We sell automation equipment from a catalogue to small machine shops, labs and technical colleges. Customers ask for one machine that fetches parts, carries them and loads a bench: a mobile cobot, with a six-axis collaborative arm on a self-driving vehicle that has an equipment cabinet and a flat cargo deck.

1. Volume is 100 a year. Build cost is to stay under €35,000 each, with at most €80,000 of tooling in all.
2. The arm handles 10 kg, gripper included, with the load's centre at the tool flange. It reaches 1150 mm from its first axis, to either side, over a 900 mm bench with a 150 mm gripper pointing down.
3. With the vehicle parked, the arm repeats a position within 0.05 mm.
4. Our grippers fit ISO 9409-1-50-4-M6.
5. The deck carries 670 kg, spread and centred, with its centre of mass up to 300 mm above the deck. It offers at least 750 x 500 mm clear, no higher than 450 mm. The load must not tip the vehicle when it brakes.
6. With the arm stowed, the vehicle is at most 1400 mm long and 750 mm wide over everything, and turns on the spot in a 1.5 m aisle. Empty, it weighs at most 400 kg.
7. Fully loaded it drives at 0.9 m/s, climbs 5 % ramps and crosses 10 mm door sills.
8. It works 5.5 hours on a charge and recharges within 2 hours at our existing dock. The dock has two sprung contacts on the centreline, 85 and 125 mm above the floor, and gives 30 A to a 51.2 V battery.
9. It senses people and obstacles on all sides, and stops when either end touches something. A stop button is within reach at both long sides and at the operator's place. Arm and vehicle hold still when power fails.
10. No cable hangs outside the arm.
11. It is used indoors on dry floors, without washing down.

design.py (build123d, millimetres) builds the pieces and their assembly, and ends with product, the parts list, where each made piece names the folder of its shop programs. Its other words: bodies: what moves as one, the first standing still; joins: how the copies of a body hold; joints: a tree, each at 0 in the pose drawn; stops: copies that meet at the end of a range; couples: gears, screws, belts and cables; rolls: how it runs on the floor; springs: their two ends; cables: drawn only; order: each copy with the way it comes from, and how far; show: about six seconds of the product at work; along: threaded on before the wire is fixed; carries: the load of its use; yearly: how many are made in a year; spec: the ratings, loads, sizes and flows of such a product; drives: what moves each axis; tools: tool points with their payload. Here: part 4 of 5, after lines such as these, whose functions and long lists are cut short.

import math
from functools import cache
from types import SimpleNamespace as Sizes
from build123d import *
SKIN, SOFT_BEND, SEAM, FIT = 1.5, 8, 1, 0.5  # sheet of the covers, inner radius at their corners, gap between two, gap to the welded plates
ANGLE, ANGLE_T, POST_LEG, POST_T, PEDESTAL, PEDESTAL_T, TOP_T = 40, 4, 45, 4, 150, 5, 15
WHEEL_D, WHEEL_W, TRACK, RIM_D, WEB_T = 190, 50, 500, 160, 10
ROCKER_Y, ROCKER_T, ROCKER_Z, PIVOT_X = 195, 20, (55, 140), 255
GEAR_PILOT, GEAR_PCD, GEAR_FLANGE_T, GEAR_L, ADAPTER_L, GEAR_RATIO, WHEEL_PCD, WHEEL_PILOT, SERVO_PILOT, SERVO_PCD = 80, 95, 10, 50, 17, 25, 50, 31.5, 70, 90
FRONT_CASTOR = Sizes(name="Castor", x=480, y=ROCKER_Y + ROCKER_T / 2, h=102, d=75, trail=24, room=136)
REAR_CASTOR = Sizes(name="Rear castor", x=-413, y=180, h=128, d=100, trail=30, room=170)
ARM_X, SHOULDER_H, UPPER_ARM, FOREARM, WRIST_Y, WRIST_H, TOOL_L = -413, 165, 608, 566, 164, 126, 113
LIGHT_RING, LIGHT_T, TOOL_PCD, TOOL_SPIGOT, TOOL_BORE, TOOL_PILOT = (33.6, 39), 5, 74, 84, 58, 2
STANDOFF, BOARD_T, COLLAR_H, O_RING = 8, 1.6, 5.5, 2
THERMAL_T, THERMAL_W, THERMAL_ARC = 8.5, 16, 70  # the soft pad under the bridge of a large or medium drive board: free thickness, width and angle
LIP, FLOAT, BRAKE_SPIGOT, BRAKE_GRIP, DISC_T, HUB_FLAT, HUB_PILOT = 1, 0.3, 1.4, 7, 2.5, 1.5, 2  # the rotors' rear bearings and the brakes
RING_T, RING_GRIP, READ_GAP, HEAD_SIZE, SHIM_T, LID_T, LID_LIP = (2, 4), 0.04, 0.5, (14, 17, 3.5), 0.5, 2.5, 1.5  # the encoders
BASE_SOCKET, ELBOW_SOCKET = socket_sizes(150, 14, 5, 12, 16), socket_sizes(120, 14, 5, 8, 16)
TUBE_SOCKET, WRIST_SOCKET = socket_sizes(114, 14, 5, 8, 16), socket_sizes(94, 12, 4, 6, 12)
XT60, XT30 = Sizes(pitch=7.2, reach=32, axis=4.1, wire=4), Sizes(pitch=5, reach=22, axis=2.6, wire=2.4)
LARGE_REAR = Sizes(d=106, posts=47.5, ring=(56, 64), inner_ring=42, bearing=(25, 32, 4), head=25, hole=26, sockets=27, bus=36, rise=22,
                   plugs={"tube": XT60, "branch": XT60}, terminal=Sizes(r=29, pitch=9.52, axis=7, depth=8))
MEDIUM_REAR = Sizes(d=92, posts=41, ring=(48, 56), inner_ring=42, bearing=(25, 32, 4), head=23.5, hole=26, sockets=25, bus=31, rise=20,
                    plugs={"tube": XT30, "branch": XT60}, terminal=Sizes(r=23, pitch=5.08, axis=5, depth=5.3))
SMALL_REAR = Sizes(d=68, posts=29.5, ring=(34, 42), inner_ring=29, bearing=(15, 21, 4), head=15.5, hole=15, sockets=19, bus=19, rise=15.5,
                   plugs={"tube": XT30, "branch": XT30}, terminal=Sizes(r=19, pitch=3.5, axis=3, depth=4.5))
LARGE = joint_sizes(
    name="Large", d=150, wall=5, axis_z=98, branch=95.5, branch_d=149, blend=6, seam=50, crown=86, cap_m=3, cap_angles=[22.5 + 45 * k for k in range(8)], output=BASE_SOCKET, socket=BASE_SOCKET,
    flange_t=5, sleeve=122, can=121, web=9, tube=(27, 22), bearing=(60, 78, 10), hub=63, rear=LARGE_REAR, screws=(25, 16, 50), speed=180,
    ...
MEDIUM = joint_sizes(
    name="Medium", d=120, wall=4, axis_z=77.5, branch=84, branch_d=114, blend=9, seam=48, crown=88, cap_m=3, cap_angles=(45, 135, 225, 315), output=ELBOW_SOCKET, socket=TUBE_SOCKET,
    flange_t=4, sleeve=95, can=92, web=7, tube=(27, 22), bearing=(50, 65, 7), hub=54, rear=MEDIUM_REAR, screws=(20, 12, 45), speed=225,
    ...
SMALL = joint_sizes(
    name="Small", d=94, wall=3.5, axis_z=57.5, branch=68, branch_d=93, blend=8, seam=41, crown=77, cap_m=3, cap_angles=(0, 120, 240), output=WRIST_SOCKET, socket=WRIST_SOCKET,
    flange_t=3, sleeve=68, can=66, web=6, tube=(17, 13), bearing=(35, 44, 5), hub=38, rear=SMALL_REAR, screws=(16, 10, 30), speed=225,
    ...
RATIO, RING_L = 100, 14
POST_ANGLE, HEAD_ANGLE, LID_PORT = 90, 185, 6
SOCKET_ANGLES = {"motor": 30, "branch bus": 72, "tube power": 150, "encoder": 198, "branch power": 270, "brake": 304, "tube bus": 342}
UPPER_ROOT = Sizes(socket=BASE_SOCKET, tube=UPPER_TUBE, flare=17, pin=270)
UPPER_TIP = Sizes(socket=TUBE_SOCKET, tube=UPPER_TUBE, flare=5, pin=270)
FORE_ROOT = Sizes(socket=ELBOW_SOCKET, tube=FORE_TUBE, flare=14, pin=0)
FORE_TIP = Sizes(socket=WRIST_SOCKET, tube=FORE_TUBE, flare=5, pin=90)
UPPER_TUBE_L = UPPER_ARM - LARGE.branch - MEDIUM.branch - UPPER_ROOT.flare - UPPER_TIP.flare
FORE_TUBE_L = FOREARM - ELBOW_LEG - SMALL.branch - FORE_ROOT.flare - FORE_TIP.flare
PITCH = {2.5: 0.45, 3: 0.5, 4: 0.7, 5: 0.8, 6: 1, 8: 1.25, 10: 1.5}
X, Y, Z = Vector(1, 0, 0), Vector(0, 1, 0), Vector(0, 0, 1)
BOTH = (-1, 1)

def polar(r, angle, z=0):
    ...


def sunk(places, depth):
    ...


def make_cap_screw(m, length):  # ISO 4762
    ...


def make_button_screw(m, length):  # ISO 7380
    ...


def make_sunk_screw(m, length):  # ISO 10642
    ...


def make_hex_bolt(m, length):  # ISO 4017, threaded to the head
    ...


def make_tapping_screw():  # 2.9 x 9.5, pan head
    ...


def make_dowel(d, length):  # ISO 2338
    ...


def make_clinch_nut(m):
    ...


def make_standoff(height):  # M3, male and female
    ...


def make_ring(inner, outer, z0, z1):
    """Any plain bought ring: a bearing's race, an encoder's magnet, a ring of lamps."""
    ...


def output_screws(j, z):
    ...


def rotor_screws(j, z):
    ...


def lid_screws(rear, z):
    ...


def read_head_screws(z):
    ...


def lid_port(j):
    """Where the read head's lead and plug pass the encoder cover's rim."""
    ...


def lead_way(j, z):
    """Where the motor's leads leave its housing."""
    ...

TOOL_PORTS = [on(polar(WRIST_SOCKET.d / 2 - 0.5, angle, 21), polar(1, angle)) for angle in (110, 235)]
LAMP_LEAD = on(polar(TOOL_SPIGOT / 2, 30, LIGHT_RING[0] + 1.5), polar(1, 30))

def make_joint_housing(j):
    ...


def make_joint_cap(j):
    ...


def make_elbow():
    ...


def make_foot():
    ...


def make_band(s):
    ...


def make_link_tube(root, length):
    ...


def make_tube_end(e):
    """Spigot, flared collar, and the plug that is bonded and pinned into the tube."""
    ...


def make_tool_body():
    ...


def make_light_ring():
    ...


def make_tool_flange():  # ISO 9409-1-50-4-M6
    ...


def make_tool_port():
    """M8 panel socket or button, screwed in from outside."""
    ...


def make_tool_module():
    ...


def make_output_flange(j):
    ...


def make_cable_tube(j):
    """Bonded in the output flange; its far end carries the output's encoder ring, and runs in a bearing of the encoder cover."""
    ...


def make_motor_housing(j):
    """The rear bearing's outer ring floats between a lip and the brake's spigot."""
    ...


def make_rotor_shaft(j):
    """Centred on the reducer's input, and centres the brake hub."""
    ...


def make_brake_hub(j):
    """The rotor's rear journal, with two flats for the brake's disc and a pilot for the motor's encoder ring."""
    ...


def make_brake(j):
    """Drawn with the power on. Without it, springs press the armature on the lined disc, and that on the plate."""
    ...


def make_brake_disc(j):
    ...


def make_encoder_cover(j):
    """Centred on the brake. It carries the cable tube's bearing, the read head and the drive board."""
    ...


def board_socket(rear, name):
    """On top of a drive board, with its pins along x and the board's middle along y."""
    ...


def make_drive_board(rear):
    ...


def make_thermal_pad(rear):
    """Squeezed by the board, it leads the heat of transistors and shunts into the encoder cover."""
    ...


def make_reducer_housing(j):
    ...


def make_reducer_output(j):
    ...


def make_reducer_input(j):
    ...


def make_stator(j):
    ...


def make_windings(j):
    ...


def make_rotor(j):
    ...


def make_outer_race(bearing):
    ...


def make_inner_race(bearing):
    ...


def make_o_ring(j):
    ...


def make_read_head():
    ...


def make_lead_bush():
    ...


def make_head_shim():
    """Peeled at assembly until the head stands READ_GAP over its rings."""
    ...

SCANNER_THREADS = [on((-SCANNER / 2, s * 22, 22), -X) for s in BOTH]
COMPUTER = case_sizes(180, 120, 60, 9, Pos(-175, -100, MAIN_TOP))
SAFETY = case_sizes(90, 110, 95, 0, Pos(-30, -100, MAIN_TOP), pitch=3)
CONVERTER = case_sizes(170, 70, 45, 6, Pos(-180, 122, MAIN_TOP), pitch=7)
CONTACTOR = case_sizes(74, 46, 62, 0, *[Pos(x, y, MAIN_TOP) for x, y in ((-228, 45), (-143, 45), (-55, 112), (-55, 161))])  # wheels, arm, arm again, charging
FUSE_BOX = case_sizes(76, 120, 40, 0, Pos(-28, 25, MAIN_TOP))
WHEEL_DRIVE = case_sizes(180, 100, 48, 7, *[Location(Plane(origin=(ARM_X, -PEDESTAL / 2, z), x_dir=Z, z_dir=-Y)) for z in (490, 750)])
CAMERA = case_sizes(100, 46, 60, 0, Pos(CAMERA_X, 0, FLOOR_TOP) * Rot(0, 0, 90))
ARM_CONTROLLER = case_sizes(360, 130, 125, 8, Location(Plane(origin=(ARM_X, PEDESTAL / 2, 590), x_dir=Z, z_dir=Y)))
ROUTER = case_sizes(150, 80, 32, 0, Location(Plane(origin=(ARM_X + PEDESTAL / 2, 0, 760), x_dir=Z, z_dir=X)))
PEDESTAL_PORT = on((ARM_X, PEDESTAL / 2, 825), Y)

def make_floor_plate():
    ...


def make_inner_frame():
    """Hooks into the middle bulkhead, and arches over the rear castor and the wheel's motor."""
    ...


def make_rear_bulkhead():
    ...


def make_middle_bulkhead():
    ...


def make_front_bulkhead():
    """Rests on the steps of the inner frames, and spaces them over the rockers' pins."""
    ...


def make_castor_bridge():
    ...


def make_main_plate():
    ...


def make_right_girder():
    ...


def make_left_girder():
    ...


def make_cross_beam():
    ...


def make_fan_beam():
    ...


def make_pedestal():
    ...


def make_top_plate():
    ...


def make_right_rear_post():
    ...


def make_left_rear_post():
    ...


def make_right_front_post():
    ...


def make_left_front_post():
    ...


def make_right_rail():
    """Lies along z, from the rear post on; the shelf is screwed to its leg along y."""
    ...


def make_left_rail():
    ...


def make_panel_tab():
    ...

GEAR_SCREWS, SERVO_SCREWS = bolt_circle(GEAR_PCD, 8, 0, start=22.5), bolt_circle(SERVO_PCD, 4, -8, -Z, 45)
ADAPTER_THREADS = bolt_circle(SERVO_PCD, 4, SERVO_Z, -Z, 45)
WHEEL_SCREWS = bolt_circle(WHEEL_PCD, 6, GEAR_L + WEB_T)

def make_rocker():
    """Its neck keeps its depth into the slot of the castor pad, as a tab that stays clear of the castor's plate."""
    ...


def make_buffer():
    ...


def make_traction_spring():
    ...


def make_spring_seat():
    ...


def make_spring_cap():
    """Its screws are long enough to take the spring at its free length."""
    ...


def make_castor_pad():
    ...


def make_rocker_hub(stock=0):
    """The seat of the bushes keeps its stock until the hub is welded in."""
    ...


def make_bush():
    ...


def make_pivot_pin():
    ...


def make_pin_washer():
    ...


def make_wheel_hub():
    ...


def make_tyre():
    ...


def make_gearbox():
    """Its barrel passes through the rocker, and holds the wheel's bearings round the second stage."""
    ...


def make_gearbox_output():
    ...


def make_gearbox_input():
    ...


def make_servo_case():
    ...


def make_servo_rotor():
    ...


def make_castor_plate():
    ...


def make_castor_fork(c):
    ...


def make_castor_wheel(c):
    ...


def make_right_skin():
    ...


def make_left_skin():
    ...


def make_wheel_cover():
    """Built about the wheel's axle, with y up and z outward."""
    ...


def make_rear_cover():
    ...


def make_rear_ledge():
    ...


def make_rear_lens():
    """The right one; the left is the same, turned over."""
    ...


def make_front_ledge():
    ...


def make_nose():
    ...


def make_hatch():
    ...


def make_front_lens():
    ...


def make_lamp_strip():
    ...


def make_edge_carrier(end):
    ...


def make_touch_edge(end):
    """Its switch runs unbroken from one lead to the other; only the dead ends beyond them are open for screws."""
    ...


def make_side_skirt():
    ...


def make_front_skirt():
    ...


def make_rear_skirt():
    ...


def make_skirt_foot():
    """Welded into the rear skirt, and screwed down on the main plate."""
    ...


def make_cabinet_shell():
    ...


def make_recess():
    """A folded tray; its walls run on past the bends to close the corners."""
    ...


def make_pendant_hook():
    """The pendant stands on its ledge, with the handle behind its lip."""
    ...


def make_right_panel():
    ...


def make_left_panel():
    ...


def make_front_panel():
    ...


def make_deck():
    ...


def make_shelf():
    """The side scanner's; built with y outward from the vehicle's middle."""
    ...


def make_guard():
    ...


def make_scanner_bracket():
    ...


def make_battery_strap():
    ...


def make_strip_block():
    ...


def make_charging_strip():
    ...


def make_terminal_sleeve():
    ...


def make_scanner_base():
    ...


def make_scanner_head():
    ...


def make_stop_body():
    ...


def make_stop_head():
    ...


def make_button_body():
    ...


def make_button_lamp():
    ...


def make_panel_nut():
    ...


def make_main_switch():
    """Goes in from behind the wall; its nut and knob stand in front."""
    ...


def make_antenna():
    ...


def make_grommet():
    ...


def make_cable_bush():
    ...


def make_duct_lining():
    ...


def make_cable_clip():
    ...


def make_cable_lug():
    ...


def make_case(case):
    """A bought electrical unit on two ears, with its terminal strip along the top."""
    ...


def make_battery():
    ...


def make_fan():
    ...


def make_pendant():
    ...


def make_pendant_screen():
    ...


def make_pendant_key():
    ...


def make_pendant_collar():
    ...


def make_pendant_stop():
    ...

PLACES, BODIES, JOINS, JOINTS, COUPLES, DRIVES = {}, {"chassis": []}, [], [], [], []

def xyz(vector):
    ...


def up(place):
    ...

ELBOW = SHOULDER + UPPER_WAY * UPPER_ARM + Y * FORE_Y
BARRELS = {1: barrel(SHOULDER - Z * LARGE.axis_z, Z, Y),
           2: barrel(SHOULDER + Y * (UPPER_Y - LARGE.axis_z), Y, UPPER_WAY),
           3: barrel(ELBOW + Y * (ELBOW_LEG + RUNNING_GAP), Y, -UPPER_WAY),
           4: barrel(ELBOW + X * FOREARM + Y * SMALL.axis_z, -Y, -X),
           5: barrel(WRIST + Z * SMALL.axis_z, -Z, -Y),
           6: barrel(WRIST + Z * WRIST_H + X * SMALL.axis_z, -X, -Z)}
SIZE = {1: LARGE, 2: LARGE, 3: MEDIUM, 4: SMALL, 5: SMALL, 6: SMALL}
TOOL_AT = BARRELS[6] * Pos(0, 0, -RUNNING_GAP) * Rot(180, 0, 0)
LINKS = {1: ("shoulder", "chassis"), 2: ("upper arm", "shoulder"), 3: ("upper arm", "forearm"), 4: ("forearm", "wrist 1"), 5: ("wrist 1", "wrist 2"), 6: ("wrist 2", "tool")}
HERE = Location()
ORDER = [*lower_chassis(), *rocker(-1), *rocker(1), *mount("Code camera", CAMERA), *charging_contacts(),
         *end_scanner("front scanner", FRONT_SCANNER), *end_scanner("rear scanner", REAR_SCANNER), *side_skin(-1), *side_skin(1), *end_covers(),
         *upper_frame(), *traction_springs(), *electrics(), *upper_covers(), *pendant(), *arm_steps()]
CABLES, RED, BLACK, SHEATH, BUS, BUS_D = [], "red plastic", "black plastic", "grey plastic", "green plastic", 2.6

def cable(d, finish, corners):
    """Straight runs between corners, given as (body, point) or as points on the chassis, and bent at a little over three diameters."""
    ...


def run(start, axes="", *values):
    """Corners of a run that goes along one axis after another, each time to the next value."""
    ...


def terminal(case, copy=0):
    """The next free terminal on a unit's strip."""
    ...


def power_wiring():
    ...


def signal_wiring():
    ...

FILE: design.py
def on_board(n, name, *point):
    """A point seen from a socket on joint n's board."""
    return (BARRELS[n] * Pos(0, 0, SIZE[n].board_z) * board_socket(SIZE[n].rear, name) * Pos(*point)).position


def in_joint(n, *point):
    return (BARRELS[n] * Pos(*point)).position


def way_out(n, way, core, aside):
    """One of the harness' three cores (-1 and 0 the supply, 1 the bus) from a board to the hollow shaft or to the branch."""
    j, plug = SIZE[n], SIZE[n].rear.plugs[way]
    gap, pin = (j.d / 2 - j.wall + max(j.can, j.rear.d) / 2) / 2, (core + 0.5) * plug.pitch
    if core > 0:
        rise, corners = j.rear.rise, [on_board(n, f"{way} bus", 0, 0, z) for z in (0, j.rear.rise)]
    elif way == "tube":
        rise, corners = plug.axis, [on_board(n, "tube power", pin, 0, plug.axis)]
    else:  # out of the plug, and up over the board
        rise = 3.5 * plug.wire
        corners = [on_board(n, "branch power", pin, y, z) for y, z in ((0, plug.axis), (plug.reach + 4, plug.axis), (plug.reach + 24, rise))]
    top = j.board_z + BOARD_T + rise
    corners += [p + aside for p in ([in_joint(n, 0, 0, top)] if way == "tube" else [in_joint(n, 0, gap, top), in_joint(n, 0, gap, j.axis_z)])]
    return [(LINKS[n][0], p) for p in corners]


def joint_wiring(n):
    """Motor, read head and brake are wired round the edge of the board."""
    j, link = SIZE[n], LINKS[n][0]
    rear, d, angle, end, top = j.rear, j.motor.core, SOCKET_ANGLES["motor"], j.rear.terminal, j.board_z + BOARD_T
    outside = rear.d / 2 + 1.3 * d + 0.5
    for k in (-1, 0, 1):
        aside = polar(0.58 * d, angle + 120 * k)
        bundle = [lead_way(j, j.wall_z - 1.5), lead_way(j, j.rear_z + 2), polar(outside, angle, j.brake_end - 4)]
        fan = [on_board(n, "motor", k * end.pitch, y, z) for y, z in ((end.r - outside, end.axis - 5 * d), (end.r - outside, end.axis), (0, end.axis))]
        cable(d, SHEATH, [(link, p) for p in [in_joint(n, p + aside) for p in bundle] + fan])
    leads = [(2, BUS, "encoder", 0, rear.head + HEAD_SIZE[0] / 2, HEAD_ANGLE, lid_port(j).position.Z),
             *[(1, finish, "brake", s, j.brake.od / 2, SOCKET_ANGLES["brake"] + 2 * s, j.rear_z + BRAKE_GRIP) for s, finish in zip(BOTH, (RED, BLACK))]]
    for d, finish, name, pin, r, angle, z in leads:
        corners = [polar(r, angle, z), *run(polar(rear.d / 2 + 3, angle, z), "z", top + 13)]
        cable(d, finish, [(link, p) for p in [in_joint(n, p) for p in corners] + [on_board(n, name, pin, 0, rise) for rise in (13, 0)]])


def arm_wiring():
    module = TOOL_AT * Pos(0, 0, LIGHT_RING[1] - TOOL_PILOT)
    for core, finish in ((-1, RED), (0, BLACK), (1, BUS)):
        for n in range(7):  # from joint n to the next
            d = BUS_D if core > 0 else (XT60 if n < 3 else XT30).wire
            aside = Plane(BARRELS[max(n, 1) if n < 3 else min(n + 1, 6)]).x_dir * core * (4.2 if n < 3 else 2.6)
            if n == 0:
                start = Vector(ARM_X + 30, PEDESTAL / 2 + ARM_CONTROLLER.height, terminal(ARM_CONTROLLER).Z) + 2 * aside
                corners = [*run(start, "y", start.Y + 14), *run(PEDESTAL_PORT.position + aside + Y * (ARM_CONTROLLER.height + 14), "y", 0)]
            else:
                corners = way_out(n, "branch" if n < 3 else "tube", core, aside)
            if n == 3:
                corners.append(("forearm", ELBOW + aside))
            corners += way_out(n + 1, "tube" if n < 2 else "branch", core, aside)[::-1] if n < 6 else [("tool", module.position - X * 8 + aside)]
            cable(d, finish, corners)
    for n in SIZE:
        joint_wiring(n)
    for s, finish in zip(BOTH, (RED, BLACK)):
        for port, d in zip(TOOL_PORTS, (1, 2)):
            inner = [(port * Pos(0, 0, -depth)).position + Z.cross(up(port)) * s * 1.2 for depth in (12, 26)]
            cable(d, finish, [("tool", (TOOL_AT * Pos(p)).position) for p in inner + run(inner[1], "z", LIGHT_RING[1] - TOOL_PILOT - 4)[1:]])
        cable(1, finish, [("tool", (TOOL_AT * LAMP_LEAD * Pos(0.55 * s, 0, -depth)).position) for depth in (0, TOOL_SPIGOT / 2 - 24)])


power_wiring()
signal_wiring()
arm_wiring()

# ================================================================ the product
STEEL, SHEET, ALUMINIUM, PLASTIC = "mild steel S235", "steel DC01", "aluminium 6061-T6", "PC-ABS"
WHITE, GREY, FRAME_PAINT, ARM_PAINT, BRIGHT, TURQUOISE = "#e9e9e1 paint", "#626365 paint", "#2c2c2e paint", "#a9b7c8 paint", "aluminium", "#19d3dc plastic"


def made(folder, material, finish):
    return {"folder": folder, "material": material, "finish": finish}


def bought(name, material, finish, grams, threaded=None, **more):
    return {"bought": name, "material": material, "finish": finish, "grams": grams, **({"threads": threaded} if threaded else {}), **more}


def threads(places, d, depth, male=False, pitch=None):
    return [{"male": male, "d": d, "pitch": pitch or PITCH[d], "from": xyz(p.position), "to": xyz(p.position - up(p) * depth)} for p in places]


def reducer_name(j):
    return f"strain wave reducer with crossed roller bearing, hollow unit {j.gear.size}, flange {j.gear.od}, {RATIO} to 1, {j.gear.rated} N m mean, {j.gear.peak} peak, bore {j.gear.bore}"


def motor_name(j):
    return f"frameless torque motor {j.motor.od} x {j.motor.stack}, bore {j.motor.bore}, {j.motor.torque} N m, wound for {j.speed * RATIO // 6} rpm at 48 V, {j.motor.amps} A"


def bearing_name(bearing):
    return "thin section ball bearing {} x {} x {}, sealed".format(*bearing)


def brake_name(j):
    return f"hollow spring-applied brake {j.brake.od} x {j.brake.height}, lined disc for a {j.hub} hub with two flats, {j.brake.torque} N m, 48 V {j.brake.watts} W"


def head_name(j):
    return f"two-track encoder read head for rings {j.rear.inner_ring} and {j.rear.ring[1]}, with a turn counter that needs no supply, BiSS-C, 3.3 V 0.15 W"


def pad_name(j):
    return f"self-adhesive thermal gap pad, very soft, 6 W/mK, {THERMAL_T} thick, die-cut for a {j.rear.d} board"


def copies(name, piece):
    return [place * piece for place in PLACES[name]]


if __name__ == "__main__":
    assembly = Compound(children=[
        *copies("Floor plate", make_floor_plate()),  # Floor plate
        *copies("Rear bulkhead", make_rear_bulkhead()),  # Rear bulkhead
        *copies("Castor bridge", make_castor_bridge()),  # Castor bridge
        *copies("Middle bulkhead", make_middle_bulkhead()),  # Middle bulkhead
        *copies("Front bulkhead", make_front_bulkhead()),  # Front bulkhead
        *copies("Inner frame", make_inner_frame()),  # Inner frame
        *copies("Rocker", make_rocker()),  # Rocker
        *copies("Castor pad", make_castor_pad()),  # Castor pad
        *copies("Rocker hub", make_rocker_hub()),  # Rocker hub
        *copies("Bush", make_bush()),  # Bush
        *copies("Wheel gearbox", make_gearbox()),  # Wheel gearbox
        *copies("Wheel gearbox output", make_gearbox_output()),  # Wheel gearbox output
        *copies("Wheel gearbox input", make_gearbox_input()),  # Wheel gearbox input
        *copies("Wheel motor", make_servo_case()),  # Wheel motor
        *copies("Wheel motor rotor", make_servo_rotor()),  # Wheel motor rotor
        *copies("Wheel hub", make_wheel_hub()),  # Wheel hub
        *copies("Tyre", make_tyre()),  # Tyre
        *copies("Pivot pin", make_pivot_pin()),  # Pivot pin
        *copies("Pin washer", make_pin_washer()),  # Pin washer
        *copies("Castor plate", make_castor_plate()),  # Castor plate
        *copies("Castor fork", make_castor_fork(FRONT_CASTOR)),  # Castor fork
        *copies("Castor wheel", make_castor_wheel(FRONT_CASTOR)),  # Castor wheel
        *copies("Rear castor plate", make_castor_plate()),  # Rear castor plate
        *copies("Rear castor fork", make_castor_fork(REAR_CASTOR)),  # Rear castor fork
        *copies("Rear castor wheel", make_castor_wheel(REAR_CASTOR)),  # Rear castor wheel
        *copies("Buffer", make_buffer()),  # Buffer
        *copies("Traction spring", make_traction_spring()),  # Traction spring
        *copies("Spring seat", make_spring_seat()),  # Spring seat
        *copies("Spring cap", make_spring_cap()),  # Spring cap
        *copies("Wheel drive", make_case(WHEEL_DRIVE)),  # Wheel drive
        *copies("Code camera", make_case(CAMERA)),  # Code camera
        *copies("Charging strip", make_charging_strip()),  # Charging strip
        *copies("Strip block", make_strip_block()),  # Strip block
        *copies("Terminal sleeve", make_terminal_sleeve()),  # Terminal sleeve
        *copies("Cable lug", make_cable_lug()),  # Cable lug
        *copies("Scanner bracket", make_scanner_bracket()),  # Scanner bracket
        *copies("Scanner base", make_scanner_base()),  # Scanner base
        *copies("Scanner head", make_scanner_head()),  # Scanner head
        *copies("Right skin", make_right_skin()),  # Right skin
        *copies("Stop body", make_stop_body()),  # Stop body
        *copies("Stop head", make_stop_head()),  # Stop head
        *copies("Stop nut", make_panel_nut()),  # Stop nut
        *copies("Blue button", make_button_body()),  # Blue button
        *copies("Blue button lamp", make_button_lamp()),  # Blue button lamp
        *copies("Button nut", make_panel_nut()),  # Button nut
        *copies("Wheel cover", make_wheel_cover()),  # Wheel cover
        *copies("Left skin", make_left_skin()),  # Left skin
        *copies("Rear cover", make_rear_cover()),  # Rear cover
        *copies("Rear ledge", make_rear_ledge()),  # Rear ledge
        *copies("Nose", make_nose()),  # Nose
        *copies("Rear lens", make_rear_lens()),  # Rear lens
        *copies("Lamp strip", make_lamp_strip()),  # Lamp strip
        *copies("Front lens", make_front_lens()),  # Front lens
        *copies("Hatch", make_hatch()),  # Hatch
        *copies("Front ledge", make_front_ledge()),  # Front ledge
        *copies("Front edge carrier", make_edge_carrier(1)),  # Front edge carrier
        *copies("Front touch edge", make_touch_edge(1)),  # Front touch edge
        *copies("Rear edge carrier", make_edge_carrier(-1)),  # Rear edge carrier
        *copies("Rear touch edge", make_touch_edge(-1)),  # Rear touch edge
        *copies("Main plate", make_main_plate()),  # Main plate
        *copies("Pedestal", make_pedestal()),  # Pedestal
        *copies("Top plate", make_top_plate()),  # Top plate
        *copies("Cross beam", make_cross_beam()),  # Cross beam
        *copies("Fan beam", make_fan_beam()),  # Fan beam
        *copies("Panel tab", make_panel_tab()),  # Panel tab
        *copies("Right girder", make_right_girder()),  # Right girder
        *copies("Right rear post", make_right_rear_post()),  # Right rear post
        *copies("Right front post", make_right_front_post()),  # Right front post
        *copies("Right rail", make_right_rail()),  # Right rail
        *copies("Left girder", make_left_girder()),  # Left girder
        *copies("Left rear post", make_left_rear_post()),  # Left rear post
        *copies("Left front post", make_left_front_post()),  # Left front post
        *copies("Left rail", make_left_rail()),  # Left rail
        *copies("Fan", make_fan()),  # Fan
        *copies("Cable bush", make_cable_bush()),  # Cable bush
        *copies("Duct lining", make_duct_lining()),  # Duct lining
        *copies("Cable clip", make_cable_clip()),  # Cable clip
        *copies("Computer", make_case(COMPUTER)),  # Computer
        *copies("Safety controller", make_case(SAFETY)),  # Safety controller
        *copies("Converter", make_case(CONVERTER)),  # Converter
        *copies("Contactor", make_case(CONTACTOR)),  # Contactor
        *copies("Fuse box", make_case(FUSE_BOX)),  # Fuse box
        *copies("Arm controller", make_case(ARM_CONTROLLER)),  # Arm controller
        *copies("Router", make_case(ROUTER)),  # Router
        *copies("Battery", make_battery()),  # Battery
        *copies("Battery strap", make_battery_strap()),  # Battery strap
        *copies("Shelf", make_shelf()),  # Shelf
        *copies("Rear skirt", make_rear_skirt()),  # Rear skirt
        *copies("Skirt foot", make_skirt_foot()),  # Skirt foot
        *copies("Cabinet shell", make_cabinet_shell()),  # Cabinet shell
        *copies("Recess", make_recess()),  # Recess
        *copies("Pendant hook", make_pendant_hook()),  # Pendant hook
        *copies("Main switch", make_main_switch()),  # Main switch
        *copies("Red button", make_button_body()),  # Red button
        *copies("Red button lamp", make_button_lamp()),  # Red button lamp
        *copies("Green button", make_button_body()),  # Green button
        *copies("Green button lamp", make_button_lamp()),  # Green button lamp
        *copies("Grommet", make_grommet()),  # Grommet
        *copies("Front skirt", make_front_skirt()),  # Front skirt
        *copies("Side skirt", make_side_skirt()),  # Side skirt
        *copies("Right panel", make_right_panel()),  # Right panel
        *copies("Guard", make_guard()),  # Guard
        *copies("Left panel", make_left_panel()),  # Left panel
        *copies("Antenna", make_antenna()),  # Antenna
        *copies("Front panel", make_front_panel()),  # Front panel
        *copies("Deck", make_deck()),  # Deck
        *copies("Pendant", make_pendant()),  # Pendant
        *copies("Pendant screen", make_pendant_screen()),  # Pendant screen
        *copies("Pendant collar", make_pendant_collar()),  # Pendant collar
        *copies("Pendant stop", make_pendant_stop()),  # Pendant stop
        *copies("Pendant key", make_pendant_key()),  # Pendant key
        *copies("Foot", make_foot()),  # Foot
        *copies("Large motor housing", make_motor_housing(LARGE)),  # Large motor housing
        *copies("Large bearing outer ring", make_outer_race(LARGE.bearing)),  # Large bearing outer ring
        *copies("Large bearing inner ring", make_inner_race(LARGE.bearing)),  # Large bearing inner ring
        *copies("Large stator", make_stator(LARGE)),  # Large stator
        *copies("Large windings", make_windings(LARGE)),  # Large windings
        *copies("Large rotor shaft", make_rotor_shaft(LARGE)),  # Large rotor shaft
        *copies("Large rotor", make_rotor(LARGE)),  # Large rotor
        *copies("Large brake hub", make_brake_hub(LARGE)),  # Large brake hub
        *copies("Large brake", make_brake(LARGE)),  # Large brake
        *copies("Large brake disc", make_brake_disc(LARGE)),  # Large brake disc
        *copies("Large reducer housing", make_reducer_housing(LARGE)),  # Large reducer housing
        *copies("Large reducer output", make_reducer_output(LARGE)),  # Large reducer output
        *copies("Large reducer input", make_reducer_input(LARGE)),  # Large reducer input
        *copies("Large output flange", make_output_flange(LARGE)),  # Large output flange
        *copies("Large cable tube", make_cable_tube(LARGE)),  # Large cable tube
        *copies("Large O ring", make_o_ring(LARGE)),  # Large O ring
        *copies("Large motor encoder ring", make_ring(*LARGE_REAR.ring, -RING_T[0], 0)),  # Large motor encoder ring
        *copies("Large output encoder ring", make_ring(LARGE.tube[0] - 1, LARGE_REAR.inner_ring, -RING_T[1], 0)),  # Large output encoder ring
        *copies("Large encoder cover", make_encoder_cover(LARGE)),  # Large encoder cover
        *copies("Large read head", make_read_head()),  # Large read head
        *copies("Large thermal pad", make_thermal_pad(LARGE_REAR)),  # Large thermal pad
        *copies("Large drive board", make_drive_board(LARGE_REAR)),  # Large drive board
        *copies("Large joint housing", make_joint_housing(LARGE)),  # Large joint housing
        *copies("Standoff M3x8", make_standoff(STANDOFF)),  # Standoff M3x8
        *copies("Lead bush", make_lead_bush()),  # Lead bush
        *copies("Head shim", make_head_shim()),  # Head shim
        *copies("Tube bearing 25 outer ring", make_outer_race(LARGE_REAR.bearing)),  # Tube bearing 25 outer ring
        *copies("Tube bearing 25 inner ring", make_inner_race(LARGE_REAR.bearing)),  # Tube bearing 25 inner ring
        *copies("Tube bearing 15 outer ring", make_outer_race(SMALL_REAR.bearing)),  # Tube bearing 15 outer ring
        *copies("Tube bearing 15 inner ring", make_inner_race(SMALL_REAR.bearing)),  # Tube bearing 15 inner ring
        *copies("Band 150", make_band(BASE_SOCKET)),  # Band 150
        *copies("Upper arm root", make_tube_end(UPPER_ROOT)),  # Upper arm root
        *copies("Upper arm tip", make_tube_end(UPPER_TIP)),  # Upper arm tip
        *copies("Upper arm tube", make_link_tube(UPPER_ROOT, UPPER_TUBE_L)),  # Upper arm tube
        *copies("Medium motor housing", make_motor_housing(MEDIUM)),  # Medium motor housing
        *copies("Medium bearing outer ring", make_outer_race(MEDIUM.bearing)),  # Medium bearing outer ring
        *copies("Medium bearing inner ring", make_inner_race(MEDIUM.bearing)),  # Medium bearing inner ring
        *copies("Medium stator", make_stator(MEDIUM)),  # Medium stator
        *copies("Medium windings", make_windings(MEDIUM)),  # Medium windings
        *copies("Medium rotor shaft", make_rotor_shaft(MEDIUM)),  # Medium rotor shaft
        *copies("Medium rotor", make_rotor(MEDIUM)),  # Medium rotor
        *copies("Medium brake hub", make_brake_hub(MEDIUM)),  # Medium brake hub
        *copies("Medium brake", make_brake(MEDIUM)),  # Medium brake
        *copies("Medium brake disc", make_brake_disc(MEDIUM)),  # Medium brake disc
        *copies("Medium reducer housing", make_reducer_housing(MEDIUM)),  # Medium reducer housing
        *copies("Medium reducer output", make_reducer_output(MEDIUM)),  # Medium reducer output
        *copies("Medium reducer input", make_reducer_input(MEDIUM)),  # Medium reducer input
        *copies("Medium output flange", make_output_flange(MEDIUM)),  # Medium output flange
        *copies("Medium cable tube", make_cable_tube(MEDIUM)),  # Medium cable tube
        *copies("Medium O ring", make_o_ring(MEDIUM)),  # Medium O ring
        *copies("Medium motor encoder ring", make_ring(*MEDIUM_REAR.ring, -RING_T[0], 0)),  # Medium motor encoder ring
        *copies("Medium output encoder ring", make_ring(MEDIUM.tube[0] - 1, MEDIUM_REAR.inner_ring, -RING_T[1], 0)),  # Medium output encoder ring
        *copies("Medium encoder cover", make_encoder_cover(MEDIUM)),  # Medium encoder cover
        *copies("Medium read head", make_read_head()),  # Medium read head
        *copies("Medium thermal pad", make_thermal_pad(MEDIUM_REAR)),  # Medium thermal pad
        *copies("Medium drive board", make_drive_board(MEDIUM_REAR)),  # Medium drive board
        *copies("Medium joint housing", make_joint_housing(MEDIUM)),  # Medium joint housing
        *copies("Band 114", make_band(TUBE_SOCKET)),  # Band 114
        *copies("Elbow", make_elbow()),  # Elbow
        *copies("Band 120", make_band(ELBOW_SOCKET)),  # Band 120
        *copies("Forearm root", make_tube_end(FORE_ROOT)),  # Forearm root
        *copies("Forearm tip", make_tube_end(FORE_TIP)),  # Forearm tip
        *copies("Forearm tube", make_link_tube(FORE_ROOT, FORE_TUBE_L)),  # Forearm tube
        *copies("Small motor housing", make_motor_housing(SMALL)),  # Small motor housing
        *copies("Small bearing outer ring", make_outer_race(SMALL.bearing)),  # Small bearing outer ring
        *copies("Small bearing inner ring", make_inner_race(SMALL.bearing)),  # Small bearing inner ring
        *copies("Small stator", make_stator(SMALL)),  # Small stator
        *copies("Small windings", make_windings(SMALL)),  # Small windings
        *copies("Small rotor shaft", make_rotor_shaft(SMALL)),  # Small rotor shaft
        *copies("Small rotor", make_rotor(SMALL)),  # Small rotor
        *copies("Small brake hub", make_brake_hub(SMALL)),  # Small brake hub
        *copies("Small brake", make_brake(SMALL)),  # Small brake
        *copies("Small brake disc", make_brake_disc(SMALL)),  # Small brake disc
        *copies("Small reducer housing", make_reducer_housing(SMALL)),  # Small reducer housing
        *copies("Small reducer output", make_reducer_output(SMALL)),  # Small reducer output
        *copies("Small reducer input", make_reducer_input(SMALL)),  # Small reducer input
        *copies("Small output flange", make_output_flange(SMALL)),  # Small output flange
        *copies("Small cable tube", make_cable_tube(SMALL)),  # Small cable tube
        *copies("Small O ring", make_o_ring(SMALL)),  # Small O ring
        *copies("Small motor encoder ring", make_ring(*SMALL_REAR.ring, -RING_T[0], 0)),  # Small motor encoder ring
        *copies("Small output encoder ring", make_ring(SMALL.tube[0] - 1, SMALL_REAR.inner_ring, -RING_T[1], 0)),  # Small output encoder ring
        *copies("Small encoder cover", make_encoder_cover(SMALL)),  # Small encoder cover
        *copies("Small read head", make_read_head()),  # Small read head
        *copies("Small drive board", make_drive_board(SMALL_REAR)),  # Small drive board
        *copies("Small joint housing", make_joint_housing(SMALL)),  # Small joint housing
        *copies("Band 94", make_band(WRIST_SOCKET)),  # Band 94
        *copies("Tool body", make_tool_body()),  # Tool body
        *copies("Tool lamps", make_ring(TOOL_SPIGOT + 0.04, TOOL_SPIGOT + 3, 0, LIGHT_T)),  # Tool lamps
        *copies("Light ring", make_light_ring()),  # Light ring
        *copies("Tool flange", make_tool_flange()),  # Tool flange
        *copies("Tool module", make_tool_module()),  # Tool module
        *copies("Teach button", make_tool_port()),  # Teach button
        *copies("Tool socket", make_tool_port()),  # Tool socket
        *copies("Large cap", make_joint_cap(LARGE)),  # Large cap
        *copies("Medium cap", make_joint_cap(MEDIUM)),  # Medium cap
        *copies("Small cap", make_joint_cap(SMALL)),  # Small cap
        *copies("Brass screw M4x20", make_cap_screw(4, 20)),  # Brass screw M4x20
        *copies("Brass screw M5x25", make_cap_screw(5, 25)),  # Brass screw M5x25
        *copies("Washer M5", make_ring(5.3, 10, 0, 1)),  # Washer M5
        *copies("Spring washer M5", make_ring(5.3, 10, 0, 0.5)),  # Spring washer M5
        *copies("Button screw M3x10", make_button_screw(3, 10)),  # Button screw M3x10
        *copies("Button screw M4x6", make_button_screw(4, 6)),  # Button screw M4x6
        *copies("Button screw M4x10", make_button_screw(4, 10)),  # Button screw M4x10
        *copies("Button screw M4x12", make_button_screw(4, 12)),  # Button screw M4x12
        *copies("Cap screw M2.5x6", make_cap_screw(2.5, 6)),  # Cap screw M2.5x6
        *copies("Cap screw M3x6", make_cap_screw(3, 6)),  # Cap screw M3x6
        *copies("Cap screw M3x10", make_cap_screw(3, 10)),  # Cap screw M3x10
        *copies("Cap screw M3x12", make_cap_screw(3, 12)),  # Cap screw M3x12
        *copies("Cap screw M3x16", make_cap_screw(3, 16)),  # Cap screw M3x16
        *copies("Cap screw M3x30", make_cap_screw(3, 30)),  # Cap screw M3x30
        *copies("Cap screw M3x45", make_cap_screw(3, 45)),  # Cap screw M3x45
        *copies("Cap screw M4x8", make_cap_screw(4, 8)),  # Cap screw M4x8
        *copies("Cap screw M4x10", make_cap_screw(4, 10)),  # Cap screw M4x10
        *copies("Cap screw M4x12", make_cap_screw(4, 12)),  # Cap screw M4x12
        *copies("Cap screw M4x20", make_cap_screw(4, 20)),  # Cap screw M4x20
        *copies("Cap screw M4x30", make_cap_screw(4, 30)),  # Cap screw M4x30
        *copies("Cap screw M4x50", make_cap_screw(4, 50)),  # Cap screw M4x50
        *copies("Cap screw M5x8", make_cap_screw(5, 8)),  # Cap screw M5x8
        *copies("Cap screw M5x12", make_cap_screw(5, 12)),  # Cap screw M5x12
        *copies("Cap screw M5x16", make_cap_screw(5, 16)),  # Cap screw M5x16
        *copies("Cap screw M5x20", make_cap_screw(5, 20)),  # Cap screw M5x20
        *copies("Cap screw M5x25", make_cap_screw(5, 25)),  # Cap screw M5x25
        *copies("Cap screw M6x8", make_cap_screw(6, 8)),  # Cap screw M6x8
        *copies("Cap screw M6x16", make_cap_screw(6, 16)),  # Cap screw M6x16
        *copies("Cap screw M6x30", make_cap_screw(6, 30)),  # Cap screw M6x30
        *copies("Cap screw M8x16", make_cap_screw(8, 16)),  # Cap screw M8x16
        *copies("Cap screw M8x20", make_cap_screw(8, 20)),  # Cap screw M8x20
        *copies("Cap screw M8x25", make_cap_screw(8, 25)),  # Cap screw M8x25
        *copies("Dowel 4x6", make_dowel(4, 6)),  # Dowel 4x6
        *copies("Dowel 4x10", make_dowel(4, 10)),  # Dowel 4x10
        *copies("Dowel 6x16", make_dowel(6, 16)),  # Dowel 6x16
        *copies("Dowel 8x24", make_dowel(8, 24)),  # Dowel 8x24
        *copies("Sunk screw M3x16", make_sunk_screw(3, 16)),  # Sunk screw M3x16
        *copies("Sunk screw M4x12", make_sunk_screw(4, 12)),  # Sunk screw M4x12
        *copies("Sunk screw M4x14", make_sunk_screw(4, 14)),  # Sunk screw M4x14
        *copies("Sunk screw M5x16", make_sunk_screw(5, 16)),  # Sunk screw M5x16
        *copies("Sunk screw M5x25", make_sunk_screw(5, 25)),  # Sunk screw M5x25
        *copies("Sunk screw M6x16", make_sunk_screw(6, 16)),  # Sunk screw M6x16
        *copies("Clinch nut M4", make_clinch_nut(4)),  # Clinch nut M4
        *copies("Clinch nut M6", make_clinch_nut(6)),  # Clinch nut M6
        *copies("Hex bolt M6x40", make_hex_bolt(6, 40)),  # Hex bolt M6x40
        *copies("Tapping screw", make_tapping_screw()),  # Tapping screw
    ])

product = {
    "name": "Mobile cobot with cargo deck",
    "yearly": 100,
    "pieces": {
        "Floor plate": made("floor_plate", STEEL, FRAME_PAINT),
        "Rear bulkhead": made("rear_bulkhead", STEEL, FRAME_PAINT),
        "Castor bridge": made("castor_bridge", STEEL, FRAME_PAINT),
        "Middle bulkhead": made("middle_bulkhead", STEEL, FRAME_PAINT),
        "Front bulkhead": made("front_bulkhead", STEEL, FRAME_PAINT),
        "Inner frame": made("inner_frame", STEEL, FRAME_PAINT),
        "Rocker": made("rocker", STEEL, FRAME_PAINT),
        "Castor pad": made("castor_pad", STEEL, FRAME_PAINT),
        "Rocker hub": made("rocker_hub", STEEL, FRAME_PAINT),
        "Bush": bought("sintered bronze flanged bush 40 x 46 x 20, flange 52 x 3", "bronze", "bronze", 63),
        "Wheel gearbox": bought("two-stage planetary wheel gearbox 80 x 97, 25 to 1, 100 N m, wheel load 4 kN, keyed input 19", "alloy steel", "grey steel", 2400,
                                threads(sunk(GEAR_SCREWS, ROCKER_T), 6, GEAR_FLANGE_T) + threads(ADAPTER_THREADS, 5, 14)),
        "Wheel gearbox output": bought("two-stage planetary wheel gearbox 80 x 97, 25 to 1, 100 N m, wheel load 4 kN, keyed input 19", "alloy steel", "bright steel", 620, threads(sunk(WHEEL_SCREWS, WEB_T), 8, 14)),
        "Wheel gearbox input": bought("two-stage planetary wheel gearbox 80 x 97, 25 to 1, 100 N m, wheel load 4 kN, keyed input 19", "alloy steel", "bright steel", 400),

        "Wheel motor": bought("servo motor 80, 48 V 750 W, 2.4 N m, 3000 rpm, with encoder and spring brake of 2 N m", "aluminium", "black paint", 2600),
        "Wheel motor rotor": bought("servo motor 80, 48 V 750 W, 2.4 N m, 3000 rpm, with encoder and spring brake of 2 N m", "steel", "bright steel", 1000),
        "Wheel hub": made("wheel_hub", STEEL, "zinc steel"),
        "Tyre": bought("polyurethane band tyre 190 x 50, bore 160, 500 kg", "polyurethane on a steel band", "#2a2a2a plastic", 750),
        "Pivot pin": made("pivot_pin", "steel C45", "blackened steel"),
        "Pin washer": made("pin_washer", STEEL, "zinc steel"),
        "Castor plate": bought("swivel castor, top plate 90 x 84, 75 x 36 polyurethane, 300 kg", "zinc steel", "zinc steel", 480),
        "Castor fork": bought("swivel castor, top plate 90 x 84, 75 x 36 polyurethane, 300 kg", "zinc steel", "zinc steel", 380),
        "Castor wheel": bought("swivel castor, top plate 90 x 84, 75 x 36 polyurethane, 300 kg", "polyurethane on cast iron", "#2a2a2a plastic", 520),
        "Rear castor plate": bought("swivel castor, top plate 90 x 84, 100 x 36 polyurethane, 300 kg", "zinc steel", "zinc steel", 480),
        "Rear castor fork": bought("swivel castor, top plate 90 x 84, 100 x 36 polyurethane, 300 kg", "zinc steel", "zinc steel", 420),
        "Rear castor wheel": bought("swivel castor, top plate 90 x 84, 100 x 36 polyurethane, 300 kg", "polyurethane on cast iron", "#2a2a2a plastic", 900),
        "Buffer": bought("self-adhesive buffer pad 40 x 24 x 5, 90 Shore A", "polyurethane", "#c8a040 plastic", 6),
        "Traction spring": made("traction_spring", "spring steel", "blackened steel"),
        "Spring seat": made("spring_seat", STEEL, FRAME_PAINT),
        "Spring cap": made("spring_cap", STEEL, "zinc steel"),
        "Wheel drive": bought("servo drive 48 V, 25 A, 60 A peak, CANopen, safe torque off, inrush limiter, brake output", "aluminium", "black paint", 900),
        "Code camera": bought("floor code camera with light, 24 V 6 W", "aluminium", "black paint", 250),
        "Charging strip": made("charging_strip", "copper", "copper"),
        "Strip block": made("strip_block", "acetal (POM)", "black plastic"),
        "Terminal sleeve": made("terminal_sleeve", "copper", "copper"),
        "Cable lug": bought("insulated ring terminal M5, 4 to 6 mm2", "copper, tinned", "yellow plastic", 2),
        "Scanner bracket": made("scanner_bracket", STEEL, "zinc steel"),
        "Scanner base": bought("laser scanner 270 degrees, 25 m, Ethernet and two field outputs, 24 V 4 W", "aluminium", "#4f7ea6 paint", 190, threads(SCANNER_THREADS, 4, 10)),
        "Scanner head": bought("laser scanner 270 degrees, 25 m, Ethernet and two field outputs, 24 V 4 W", "polycarbonate", "#e01010 plastic", 60),
        "Right skin": made("right_skin", SHEET, GREY),
        "Stop body": bought("emergency stop button 22 mm, 40 mm head with yellow collar, twist release, 2 NC", "pa6", "#f0d010 plastic", 42, threads([HERE], 22, 14, True, 1.5)),
        "Stop head": bought("emergency stop button 22 mm, 40 mm head with yellow collar, twist release, 2 NC", "pa6", "#e81010 plastic", 14),
        "Stop nut": bought("panel nut M22 x 1.5", "pa6", "grey plastic", 2, threads([Pos(0, 0, -SKIN)], 22, 4, False, 1.5)),
        "Blue button": bought("push button 22 mm, momentary, flush, with blue lit ring 24 V 0.3 W", "stainless steel 304", "stainless steel", 33, threads([HERE], 22, 14, True, 1)),
        "Blue button lamp": bought("push button 22 mm, momentary, flush, with blue lit ring 24 V 0.3 W", "polycarbonate", "#6068e8 plastic", 0.3),
        "Button nut": bought("panel nut M22 x 1", "nickel brass", "nickel", 5, threads([Pos(0, 0, -SKIN)], 22, 4, False, 1)),
        "Wheel cover": made("wheel_cover", PLASTIC, GREY),
        "Left skin": made("left_skin", SHEET, GREY),
        "Rear cover": made("rear_cover", SHEET, GREY),
        "Rear ledge": made("rear_ledge", SHEET, FRAME_PAINT),
        "Nose": made("nose", PLASTIC, GREY),
        "Rear lens": made("rear_lens", "PETG", TURQUOISE),
        "Lamp strip": bought("LED strip 50 x 8, 24 V 0.7 W, self-adhesive", "polyimide board", "white", 2),
        "Front lens": made("front_lens", "PETG", TURQUOISE),
        "Hatch": made("hatch", "PA12", GREY),
        "Front ledge": made("front_ledge", SHEET, FRAME_PAINT),
        "Front edge carrier": bought("carrier rail 15 x 2.5 for a touch edge, bent to the front and drilled", "aluminium", "black anodised aluminium", 80),
        "Front touch edge": bought("snap-on safety touch edge 20 x 10, cut to the front, 2 channels, 24 V", "rubber EPDM", "#141414 plastic", 160),
        "Rear edge carrier": bought("carrier rail 15 x 2.5 for a touch edge, bent to the rear and drilled", "aluminium", "black anodised aluminium", 80),
        "Rear touch edge": bought("snap-on safety touch edge 20 x 10, cut to the rear, 2 channels, 24 V", "rubber EPDM", "#141414 plastic", 160),
        "Main plate": made("main_plate", STEEL, FRAME_PAINT),
        "Pedestal": made("pedestal", STEEL, FRAME_PAINT),
        "Top plate": made("top_plate", STEEL, WHITE),
        "Cross beam": made("cross_beam", STEEL, FRAME_PAINT),
        "Fan beam": made("fan_beam", STEEL, FRAME_PAINT),
        "Panel tab": made("panel_tab", STEEL, FRAME_PAINT),
        "Right girder": made("right_girder", STEEL, FRAME_PAINT),
        "Right rear post": made("right_rear_post", STEEL, FRAME_PAINT),
        "Right front post": made("right_front_post", STEEL, FRAME_PAINT),
        "Right rail": made("right_rail", STEEL, FRAME_PAINT),
        "Left girder": made("left_girder", STEEL, FRAME_PAINT),
        "Left rear post": made("left_rear_post", STEEL, FRAME_PAINT),
        "Left front post": made("left_front_post", STEEL, FRAME_PAINT),
        "Left rail": made("left_rail", STEEL, FRAME_PAINT),
        "Fan": bought("axial fan 80 x 80 x 25, 24 V 2 W, 64 m3/h", "pbt, glass-filled", "black plastic", 74),
        "Cable bush": bought("push-in cable bush for a 25 mm hole, bore 20", "rubber EPDM", "black rubber", 4),
        "Duct lining": bought("self-adhesive edge protection, angle 9.5 x 4.5, cut to length", "rubber EPDM", "black rubber", 10),
        "Cable clip": bought("cushioned cable clip for a 6 mm cable, one M5 screw", "zinc steel", "zinc steel", 5),
        "Computer": bought("navigation computer, 24 V 45 W, 3 CAN, RS-485, RS-232, Ethernet, USB", "aluminium", "aluminium", 1500),
        "Safety controller": bought("safety controller, 24 V 8 W, RS-485, 48 inputs, 24 outputs of 2 A", "polycarbonate", "#f0d010 plastic", 450),
        "Converter": bought("DC converter 48 V to 24 V, 240 W", "aluminium", "aluminium", 600),
        "Contactor": bought("DC contactor 80 V 100 A, with mirror contact, coil 24 V 3 W", "pa6", "black plastic", 400),
        "Fuse box": bought("fuse box and bus bar 80 V, 50 + 40 + 30 + 10 A", "pa6", "black plastic", 220),
        "Arm controller": bought("arm controller 48 V DC, 30 A, logic 24 V, CAN, with precharge, current limit and brake chopper", "steel sheet", "grey paint", 5200),
        "Router": bought("wireless router with antenna socket and 8-port Ethernet switch, 24 V 6 W", "aluminium", "black paint", 400),
        "Battery": bought("lithium iron phosphate battery 51.2 V 52 Ah, with protection, thermistors, CAN, 100 A fuse and two handles", "steel case", "#30353c paint", 28000),
        "Battery strap": made("battery_strap", STEEL, "zinc steel"),
        "Shelf": made("shelf", ALUMINIUM, WHITE),
        "Rear skirt": made("rear_skirt", SHEET, GREY),
        "Skirt foot": made("skirt_foot", SHEET, GREY),
        "Cabinet shell": made("cabinet_shell", SHEET, WHITE),
        "Recess": made("recess", SHEET, WHITE),
        "Pendant hook": made("pendant_hook", SHEET, WHITE),
        "Main switch": bought("rotary battery isolator switch, 22 mm panel, 80 V DC 100 A", "pa6", "black plastic", 160, threads([Pos(0, 0, 7)], 22, 8.5, True, 1.5)),
        "Red button": bought("push button 22 mm, momentary, flush, with red lit ring 24 V 0.3 W", "stainless steel 304", "stainless steel", 33, threads([HERE], 22, 14, True, 1)),
        "Red button lamp": bought("push button 22 mm, momentary, flush, with red lit ring 24 V 0.3 W", "polycarbonate", "#e05a60 plastic", 0.3),
        "Green button": bought("push button 22 mm, momentary, flush, with green lit ring 24 V 0.3 W", "stainless steel 304", "stainless steel", 33, threads([HERE], 22, 14, True, 1)),
        "Green button lamp": bought("push button 22 mm, momentary, flush, with green lit ring 24 V 0.3 W", "polycarbonate", "#50d060 plastic", 0.3),
        "Grommet": bought("push-in grommet with a tapered nose, for a 12 mm hole in 1.5 mm sheet, bore 8", "rubber EPDM", "black rubber", 0.8),
        "Front skirt": made("front_skirt", SHEET, GREY),
        "Side skirt": made("side_skirt", SHEET, GREY),
        "Right panel": made("right_panel", SHEET, WHITE),
        "Guard": made("guard", ALUMINIUM, WHITE),
        "Left panel": made("left_panel", SHEET, WHITE),
        "Antenna": bought("flush disc antenna 46 for a 40 hole, self-adhesive, 2.4 and 5 GHz", "ASA", "black plastic", 22),
        "Front panel": made("front_panel", SHEET, WHITE),
        "Deck": made("deck", ALUMINIUM, "#47484a paint"),
        "Pendant": bought("teach pendant, 10 inch screen, with stop, mode and enabling switches, 24 V 10 W", "PC-ABS", "#27344a plastic", 1250),
        "Pendant screen": bought("teach pendant, 10 inch screen, with stop, mode and enabling switches, 24 V 10 W", "PC-ABS", "#0c0c0e plastic", 90),
        "Pendant collar": bought("teach pendant, 10 inch screen, with stop, mode and enabling switches, 24 V 10 W", "PC-ABS", "#f0d010 plastic", 5),
        "Pendant stop": bought("teach pendant, 10 inch screen, with stop, mode and enabling switches, 24 V 10 W", "PC-ABS", "#c81820 plastic", 12),
        "Pendant key": bought("teach pendant, 10 inch screen, with stop, mode and enabling switches, 24 V 10 W", "PC-ABS", "#a9b0e0 plastic", 1),
        "Foot": made("foot", ALUMINIUM, ARM_PAINT),
        "Large motor housing": made("large_motor_housing", ALUMINIUM, BRIGHT),
        "Large bearing outer ring": bought(bearing_name(LARGE.bearing), "bearing steel", "ground steel", 52),
        "Large bearing inner ring": bought(bearing_name(LARGE.bearing), "bearing steel", "ground steel", 52),
        "Large stator": bought(motor_name(LARGE), "laminated silicon steel", "steel", LARGE.motor.grams[0]),
        "Large windings": bought(motor_name(LARGE), "copper, potted", "copper", LARGE.motor.grams[1]),
        "Large rotor shaft": made("large_rotor_shaft", "aluminium 7075-T6", BRIGHT),
        "Large rotor": bought(motor_name(LARGE), "steel ring with neodymium magnets", "nickel", LARGE.motor.grams[2]),
        "Large brake hub": made("large_brake_hub", "alloy steel 42CrMo4", "blackened steel"),
        "Large brake": bought(brake_name(LARGE), "steel, with a copper coil", "nickel", LARGE.brake.grams[0], threads(lid_screws(LARGE_REAR, LARGE.brake_end), 3, 8)),
        "Large brake disc": bought(brake_name(LARGE), "steel, with friction linings", "brown", LARGE.brake.grams[1]),
        "Large reducer housing": bought(reducer_name(LARGE), "alloy steel", "grey steel", LARGE.gear.grams[0]),
        "Large reducer output": bought(reducer_name(LARGE), "bearing steel", "bright steel", LARGE.gear.grams[1], threads(output_screws(LARGE, 0), LARGE.gear.out_m, 1.5 * LARGE.gear.out_m)),
        "Large reducer input": bought(reducer_name(LARGE), "alloy steel", "bright steel", LARGE.gear.grams[2], threads(rotor_screws(LARGE, LARGE.input_end), LARGE.gear.in_m, 9)),
        "Large output flange": made("large_output_flange", ALUMINIUM, BRIGHT),
        "Large cable tube": made("large_cable_tube", ALUMINIUM, BRIGHT),
        "Large O ring": bought("O-ring 138 x 2, NBR", "rubber NBR", "black rubber", 1.7),
        "Large motor encoder ring": bought("magnetic encoder ring 64, bore 56 H7, absolute 17 bit", "steel with a magnetic track", "black", 12),
        "Large output encoder ring": bought("magnetic encoder ring 42, bore 26 H7, absolute 19 bit", "steel with a magnetic track", "black", 26),
        "Large encoder cover": made("large_encoder_cover", ALUMINIUM, BRIGHT),
        "Large read head": bought(head_name(LARGE), "glass-epoxy board, potted", "black plastic", 3, threads(read_head_screws(0), 2.5, HEAD_SIZE[2])),
        "Large thermal pad": bought(pad_name(LARGE), "silicone, ceramic-filled", "grey rubber", 23),
        "Large drive board": made("large_drive_board", "FR4", "green"),
        "Large joint housing": made("large_joint_housing", "aluminium A356", ARM_PAINT),
        "Standoff M3x8": bought("brass board pillar 8 high, M3 stud and M3 hole", "brass", "brass", 2, threads([HERE], 3, 6, True) + threads([Pos(0, 0, STANDOFF)], 3, 6)),
        "Lead bush": bought("slit cable bush for a 6 mm hole, 11 long, bore 4", "silicone", "black rubber", 0.25),
        "Head shim": bought("laminated peel shim 14 x 17 x 0.5, leaves of 0.05", "brass", "brass", 0.9),
        "Tube bearing 25 outer ring": bought(bearing_name(LARGE_REAR.bearing), "bearing steel", "ground steel", 3.5),
        "Tube bearing 25 inner ring": bought(bearing_name(LARGE_REAR.bearing), "bearing steel", "ground steel", 3.5),
        "Tube bearing 15 outer ring": bought(bearing_name(SMALL_REAR.bearing), "bearing steel", "ground steel", 1.8),
        "Tube bearing 15 inner ring": bought(bearing_name(SMALL_REAR.bearing), "bearing steel", "ground steel", 1.8),
        "Band 150": made("band_150", "silicone", "#a3b1c2 plastic"),
        "Upper arm root": made("upper_arm_root", ALUMINIUM, BRIGHT),
        "Upper arm tip": made("upper_arm_tip", ALUMINIUM, BRIGHT),
        "Upper arm tube": made("upper_arm_tube", ALUMINIUM, BRIGHT),
        "Medium motor housing": made("medium_motor_housing", ALUMINIUM, BRIGHT),
        "Medium bearing outer ring": bought(bearing_name(MEDIUM.bearing), "bearing steel", "ground steel", 25),
        "Medium bearing inner ring": bought(bearing_name(MEDIUM.bearing), "bearing steel", "ground steel", 25),
        "Medium stator": bought(motor_name(MEDIUM), "laminated silicon steel", "steel", MEDIUM.motor.grams[0]),
        "Medium windings": bought(motor_name(MEDIUM), "copper, potted", "copper", MEDIUM.motor.grams[1]),
        "Medium rotor shaft": made("medium_rotor_shaft", "aluminium 7075-T6", BRIGHT),
        "Medium rotor": bought(motor_name(MEDIUM), "steel ring with neodymium magnets", "nickel", MEDIUM.motor.grams[2]),
        "Medium brake hub": made("medium_brake_hub", "alloy steel 42CrMo4", "blackened steel"),
        "Medium brake": bought(brake_name(MEDIUM), "steel, with a copper coil", "nickel", MEDIUM.brake.grams[0], threads(lid_screws(MEDIUM_REAR, MEDIUM.brake_end), 3, 8)),
        "Medium brake disc": bought(brake_name(MEDIUM), "steel, with friction linings", "brown", MEDIUM.brake.grams[1]),
        "Medium reducer housing": bought(reducer_name(MEDIUM), "alloy steel", "grey steel", MEDIUM.gear.grams[0]),
        "Medium reducer output": bought(reducer_name(MEDIUM), "bearing steel", "bright steel", MEDIUM.gear.grams[1], threads(output_screws(MEDIUM, 0), MEDIUM.gear.out_m, 1.5 * MEDIUM.gear.out_m)),
        "Medium reducer input": bought(reducer_name(MEDIUM), "alloy steel", "bright steel", MEDIUM.gear.grams[2], threads(rotor_screws(MEDIUM, MEDIUM.input_end), MEDIUM.gear.in_m, 9)),
        "Medium output flange": made("medium_output_flange", ALUMINIUM, BRIGHT),
        "Medium cable tube": made("medium_cable_tube", ALUMINIUM, BRIGHT),
        "Medium O ring": bought("O-ring 106 x 2, NBR", "rubber NBR", "black rubber", 1.3),
        "Medium motor encoder ring": bought("magnetic encoder ring 56, bore 48 H7, absolute 17 bit", "steel with a magnetic track", "black", 10),
        "Medium output encoder ring": bought("magnetic encoder ring 42, bore 26 H7, absolute 19 bit", "steel with a magnetic track", "black", 26),
        "Medium encoder cover": made("medium_encoder_cover", ALUMINIUM, BRIGHT),
        "Medium read head": bought(head_name(MEDIUM), "glass-epoxy board, potted", "black plastic", 3, threads(read_head_screws(0), 2.5, HEAD_SIZE[2])),
        "Medium thermal pad": bought(pad_name(MEDIUM), "silicone, ceramic-filled", "grey rubber", 20),
        "Medium drive board": made("medium_drive_board", "FR4", "green"),
        "Medium joint housing": made("medium_joint_housing", "aluminium A356", ARM_PAINT),
        "Band 114": made("band_114", "silicone", "#a3b1c2 plastic"),
        "Elbow": made("elbow", "aluminium A356", ARM_PAINT),
        "Band 120": made("band_120", "silicone", "#a3b1c2 plastic"),
        "Forearm root": made("forearm_root", ALUMINIUM, BRIGHT),
        "Forearm tip": made("forearm_tip", ALUMINIUM, BRIGHT),
        "Forearm tube": made("forearm_tube", ALUMINIUM, BRIGHT),
        "Small motor housing": made("small_motor_housing", ALUMINIUM, BRIGHT),
        "Small bearing outer ring": bought(bearing_name(SMALL.bearing), "bearing steel", "ground steel", 8),
        "Small bearing inner ring": bought(bearing_name(SMALL.bearing), "bearing steel", "ground steel", 8),
        "Small stator": bought(motor_name(SMALL), "laminated silicon steel", "steel", SMALL.motor.grams[0]),
        "Small windings": bought(motor_name(SMALL), "copper, potted", "copper", SMALL.motor.grams[1]),
        "Small rotor shaft": made("small_rotor_shaft", "aluminium 7075-T6", BRIGHT),
        "Small rotor": bought(motor_name(SMALL), "steel ring with neodymium magnets", "nickel", SMALL.motor.grams[2]),
        "Small brake hub": made("small_brake_hub", "alloy steel 42CrMo4", "blackened steel"),
        "Small brake": bought(brake_name(SMALL), "steel, with a copper coil", "nickel", SMALL.brake.grams[0], threads(lid_screws(SMALL_REAR, SMALL.brake_end), 3, 8)),
        "Small brake disc": bought(brake_name(SMALL), "steel, with friction linings", "brown", SMALL.brake.grams[1]),
        "Small reducer housing": bought(reducer_name(SMALL), "alloy steel", "grey steel", SMALL.gear.grams[0]),
        "Small reducer output": bought(reducer_name(SMALL), "bearing steel", "bright steel", SMALL.gear.grams[1], threads(output_screws(SMALL, 0), SMALL.gear.out_m, 1.5 * SMALL.gear.out_m)),
        "Small reducer input": bought(reducer_name(SMALL), "alloy steel", "bright steel", SMALL.gear.grams[2], threads(rotor_screws(SMALL, SMALL.input_end), SMALL.gear.in_m, 9)),
        "Small output flange": made("small_output_flange", ALUMINIUM, BRIGHT),
        "Small cable tube": made("small_cable_tube", ALUMINIUM, BRIGHT),
        "Small O ring": bought("O-ring 80 x 2, NBR", "rubber NBR", "black rubber", 1.0),
        "Small motor encoder ring": bought("magnetic encoder ring 42, bore 34 H7, absolute 17 bit", "steel with a magnetic track", "black", 7),
        "Small output encoder ring": bought("magnetic encoder ring 29, bore 16 H7, absolute 19 bit", "steel with a magnetic track", "black", 14),
        "Small encoder cover": made("small_encoder_cover", ALUMINIUM, BRIGHT),
        "Small read head": bought(head_name(SMALL), "glass-epoxy board, potted", "black plastic", 3, threads(read_head_screws(0), 2.5, HEAD_SIZE[2])),
        "Small drive board": made("small_drive_board", "FR4", "green"),
        "Small joint housing": made("small_joint_housing", "aluminium A356", ARM_PAINT),
        "Band 94": made("band_94", "silicone", "#a3b1c2 plastic"),
        "Tool body": made("tool_body", ALUMINIUM, "black anodised aluminium"),
        "Tool lamps": bought("ring of 24 LEDs, 87 x 5, 24 V 1 W", "polyimide board", "white", 4),
        "Light ring": made("light_ring", "acrylic", TURQUOISE),
        "Tool flange": made("tool_flange", ALUMINIUM, "black anodised aluminium"),
        "Tool module": bought("tool I/O module, 48 V in, 24 V 2 A out, CAN", "glass-epoxy board, potted", "black plastic", 18),
        "Teach button": bought("push button M8, momentary, 24 V", "stainless steel", "stainless steel", 6, threads([HERE], 8, 12, True, 1)),
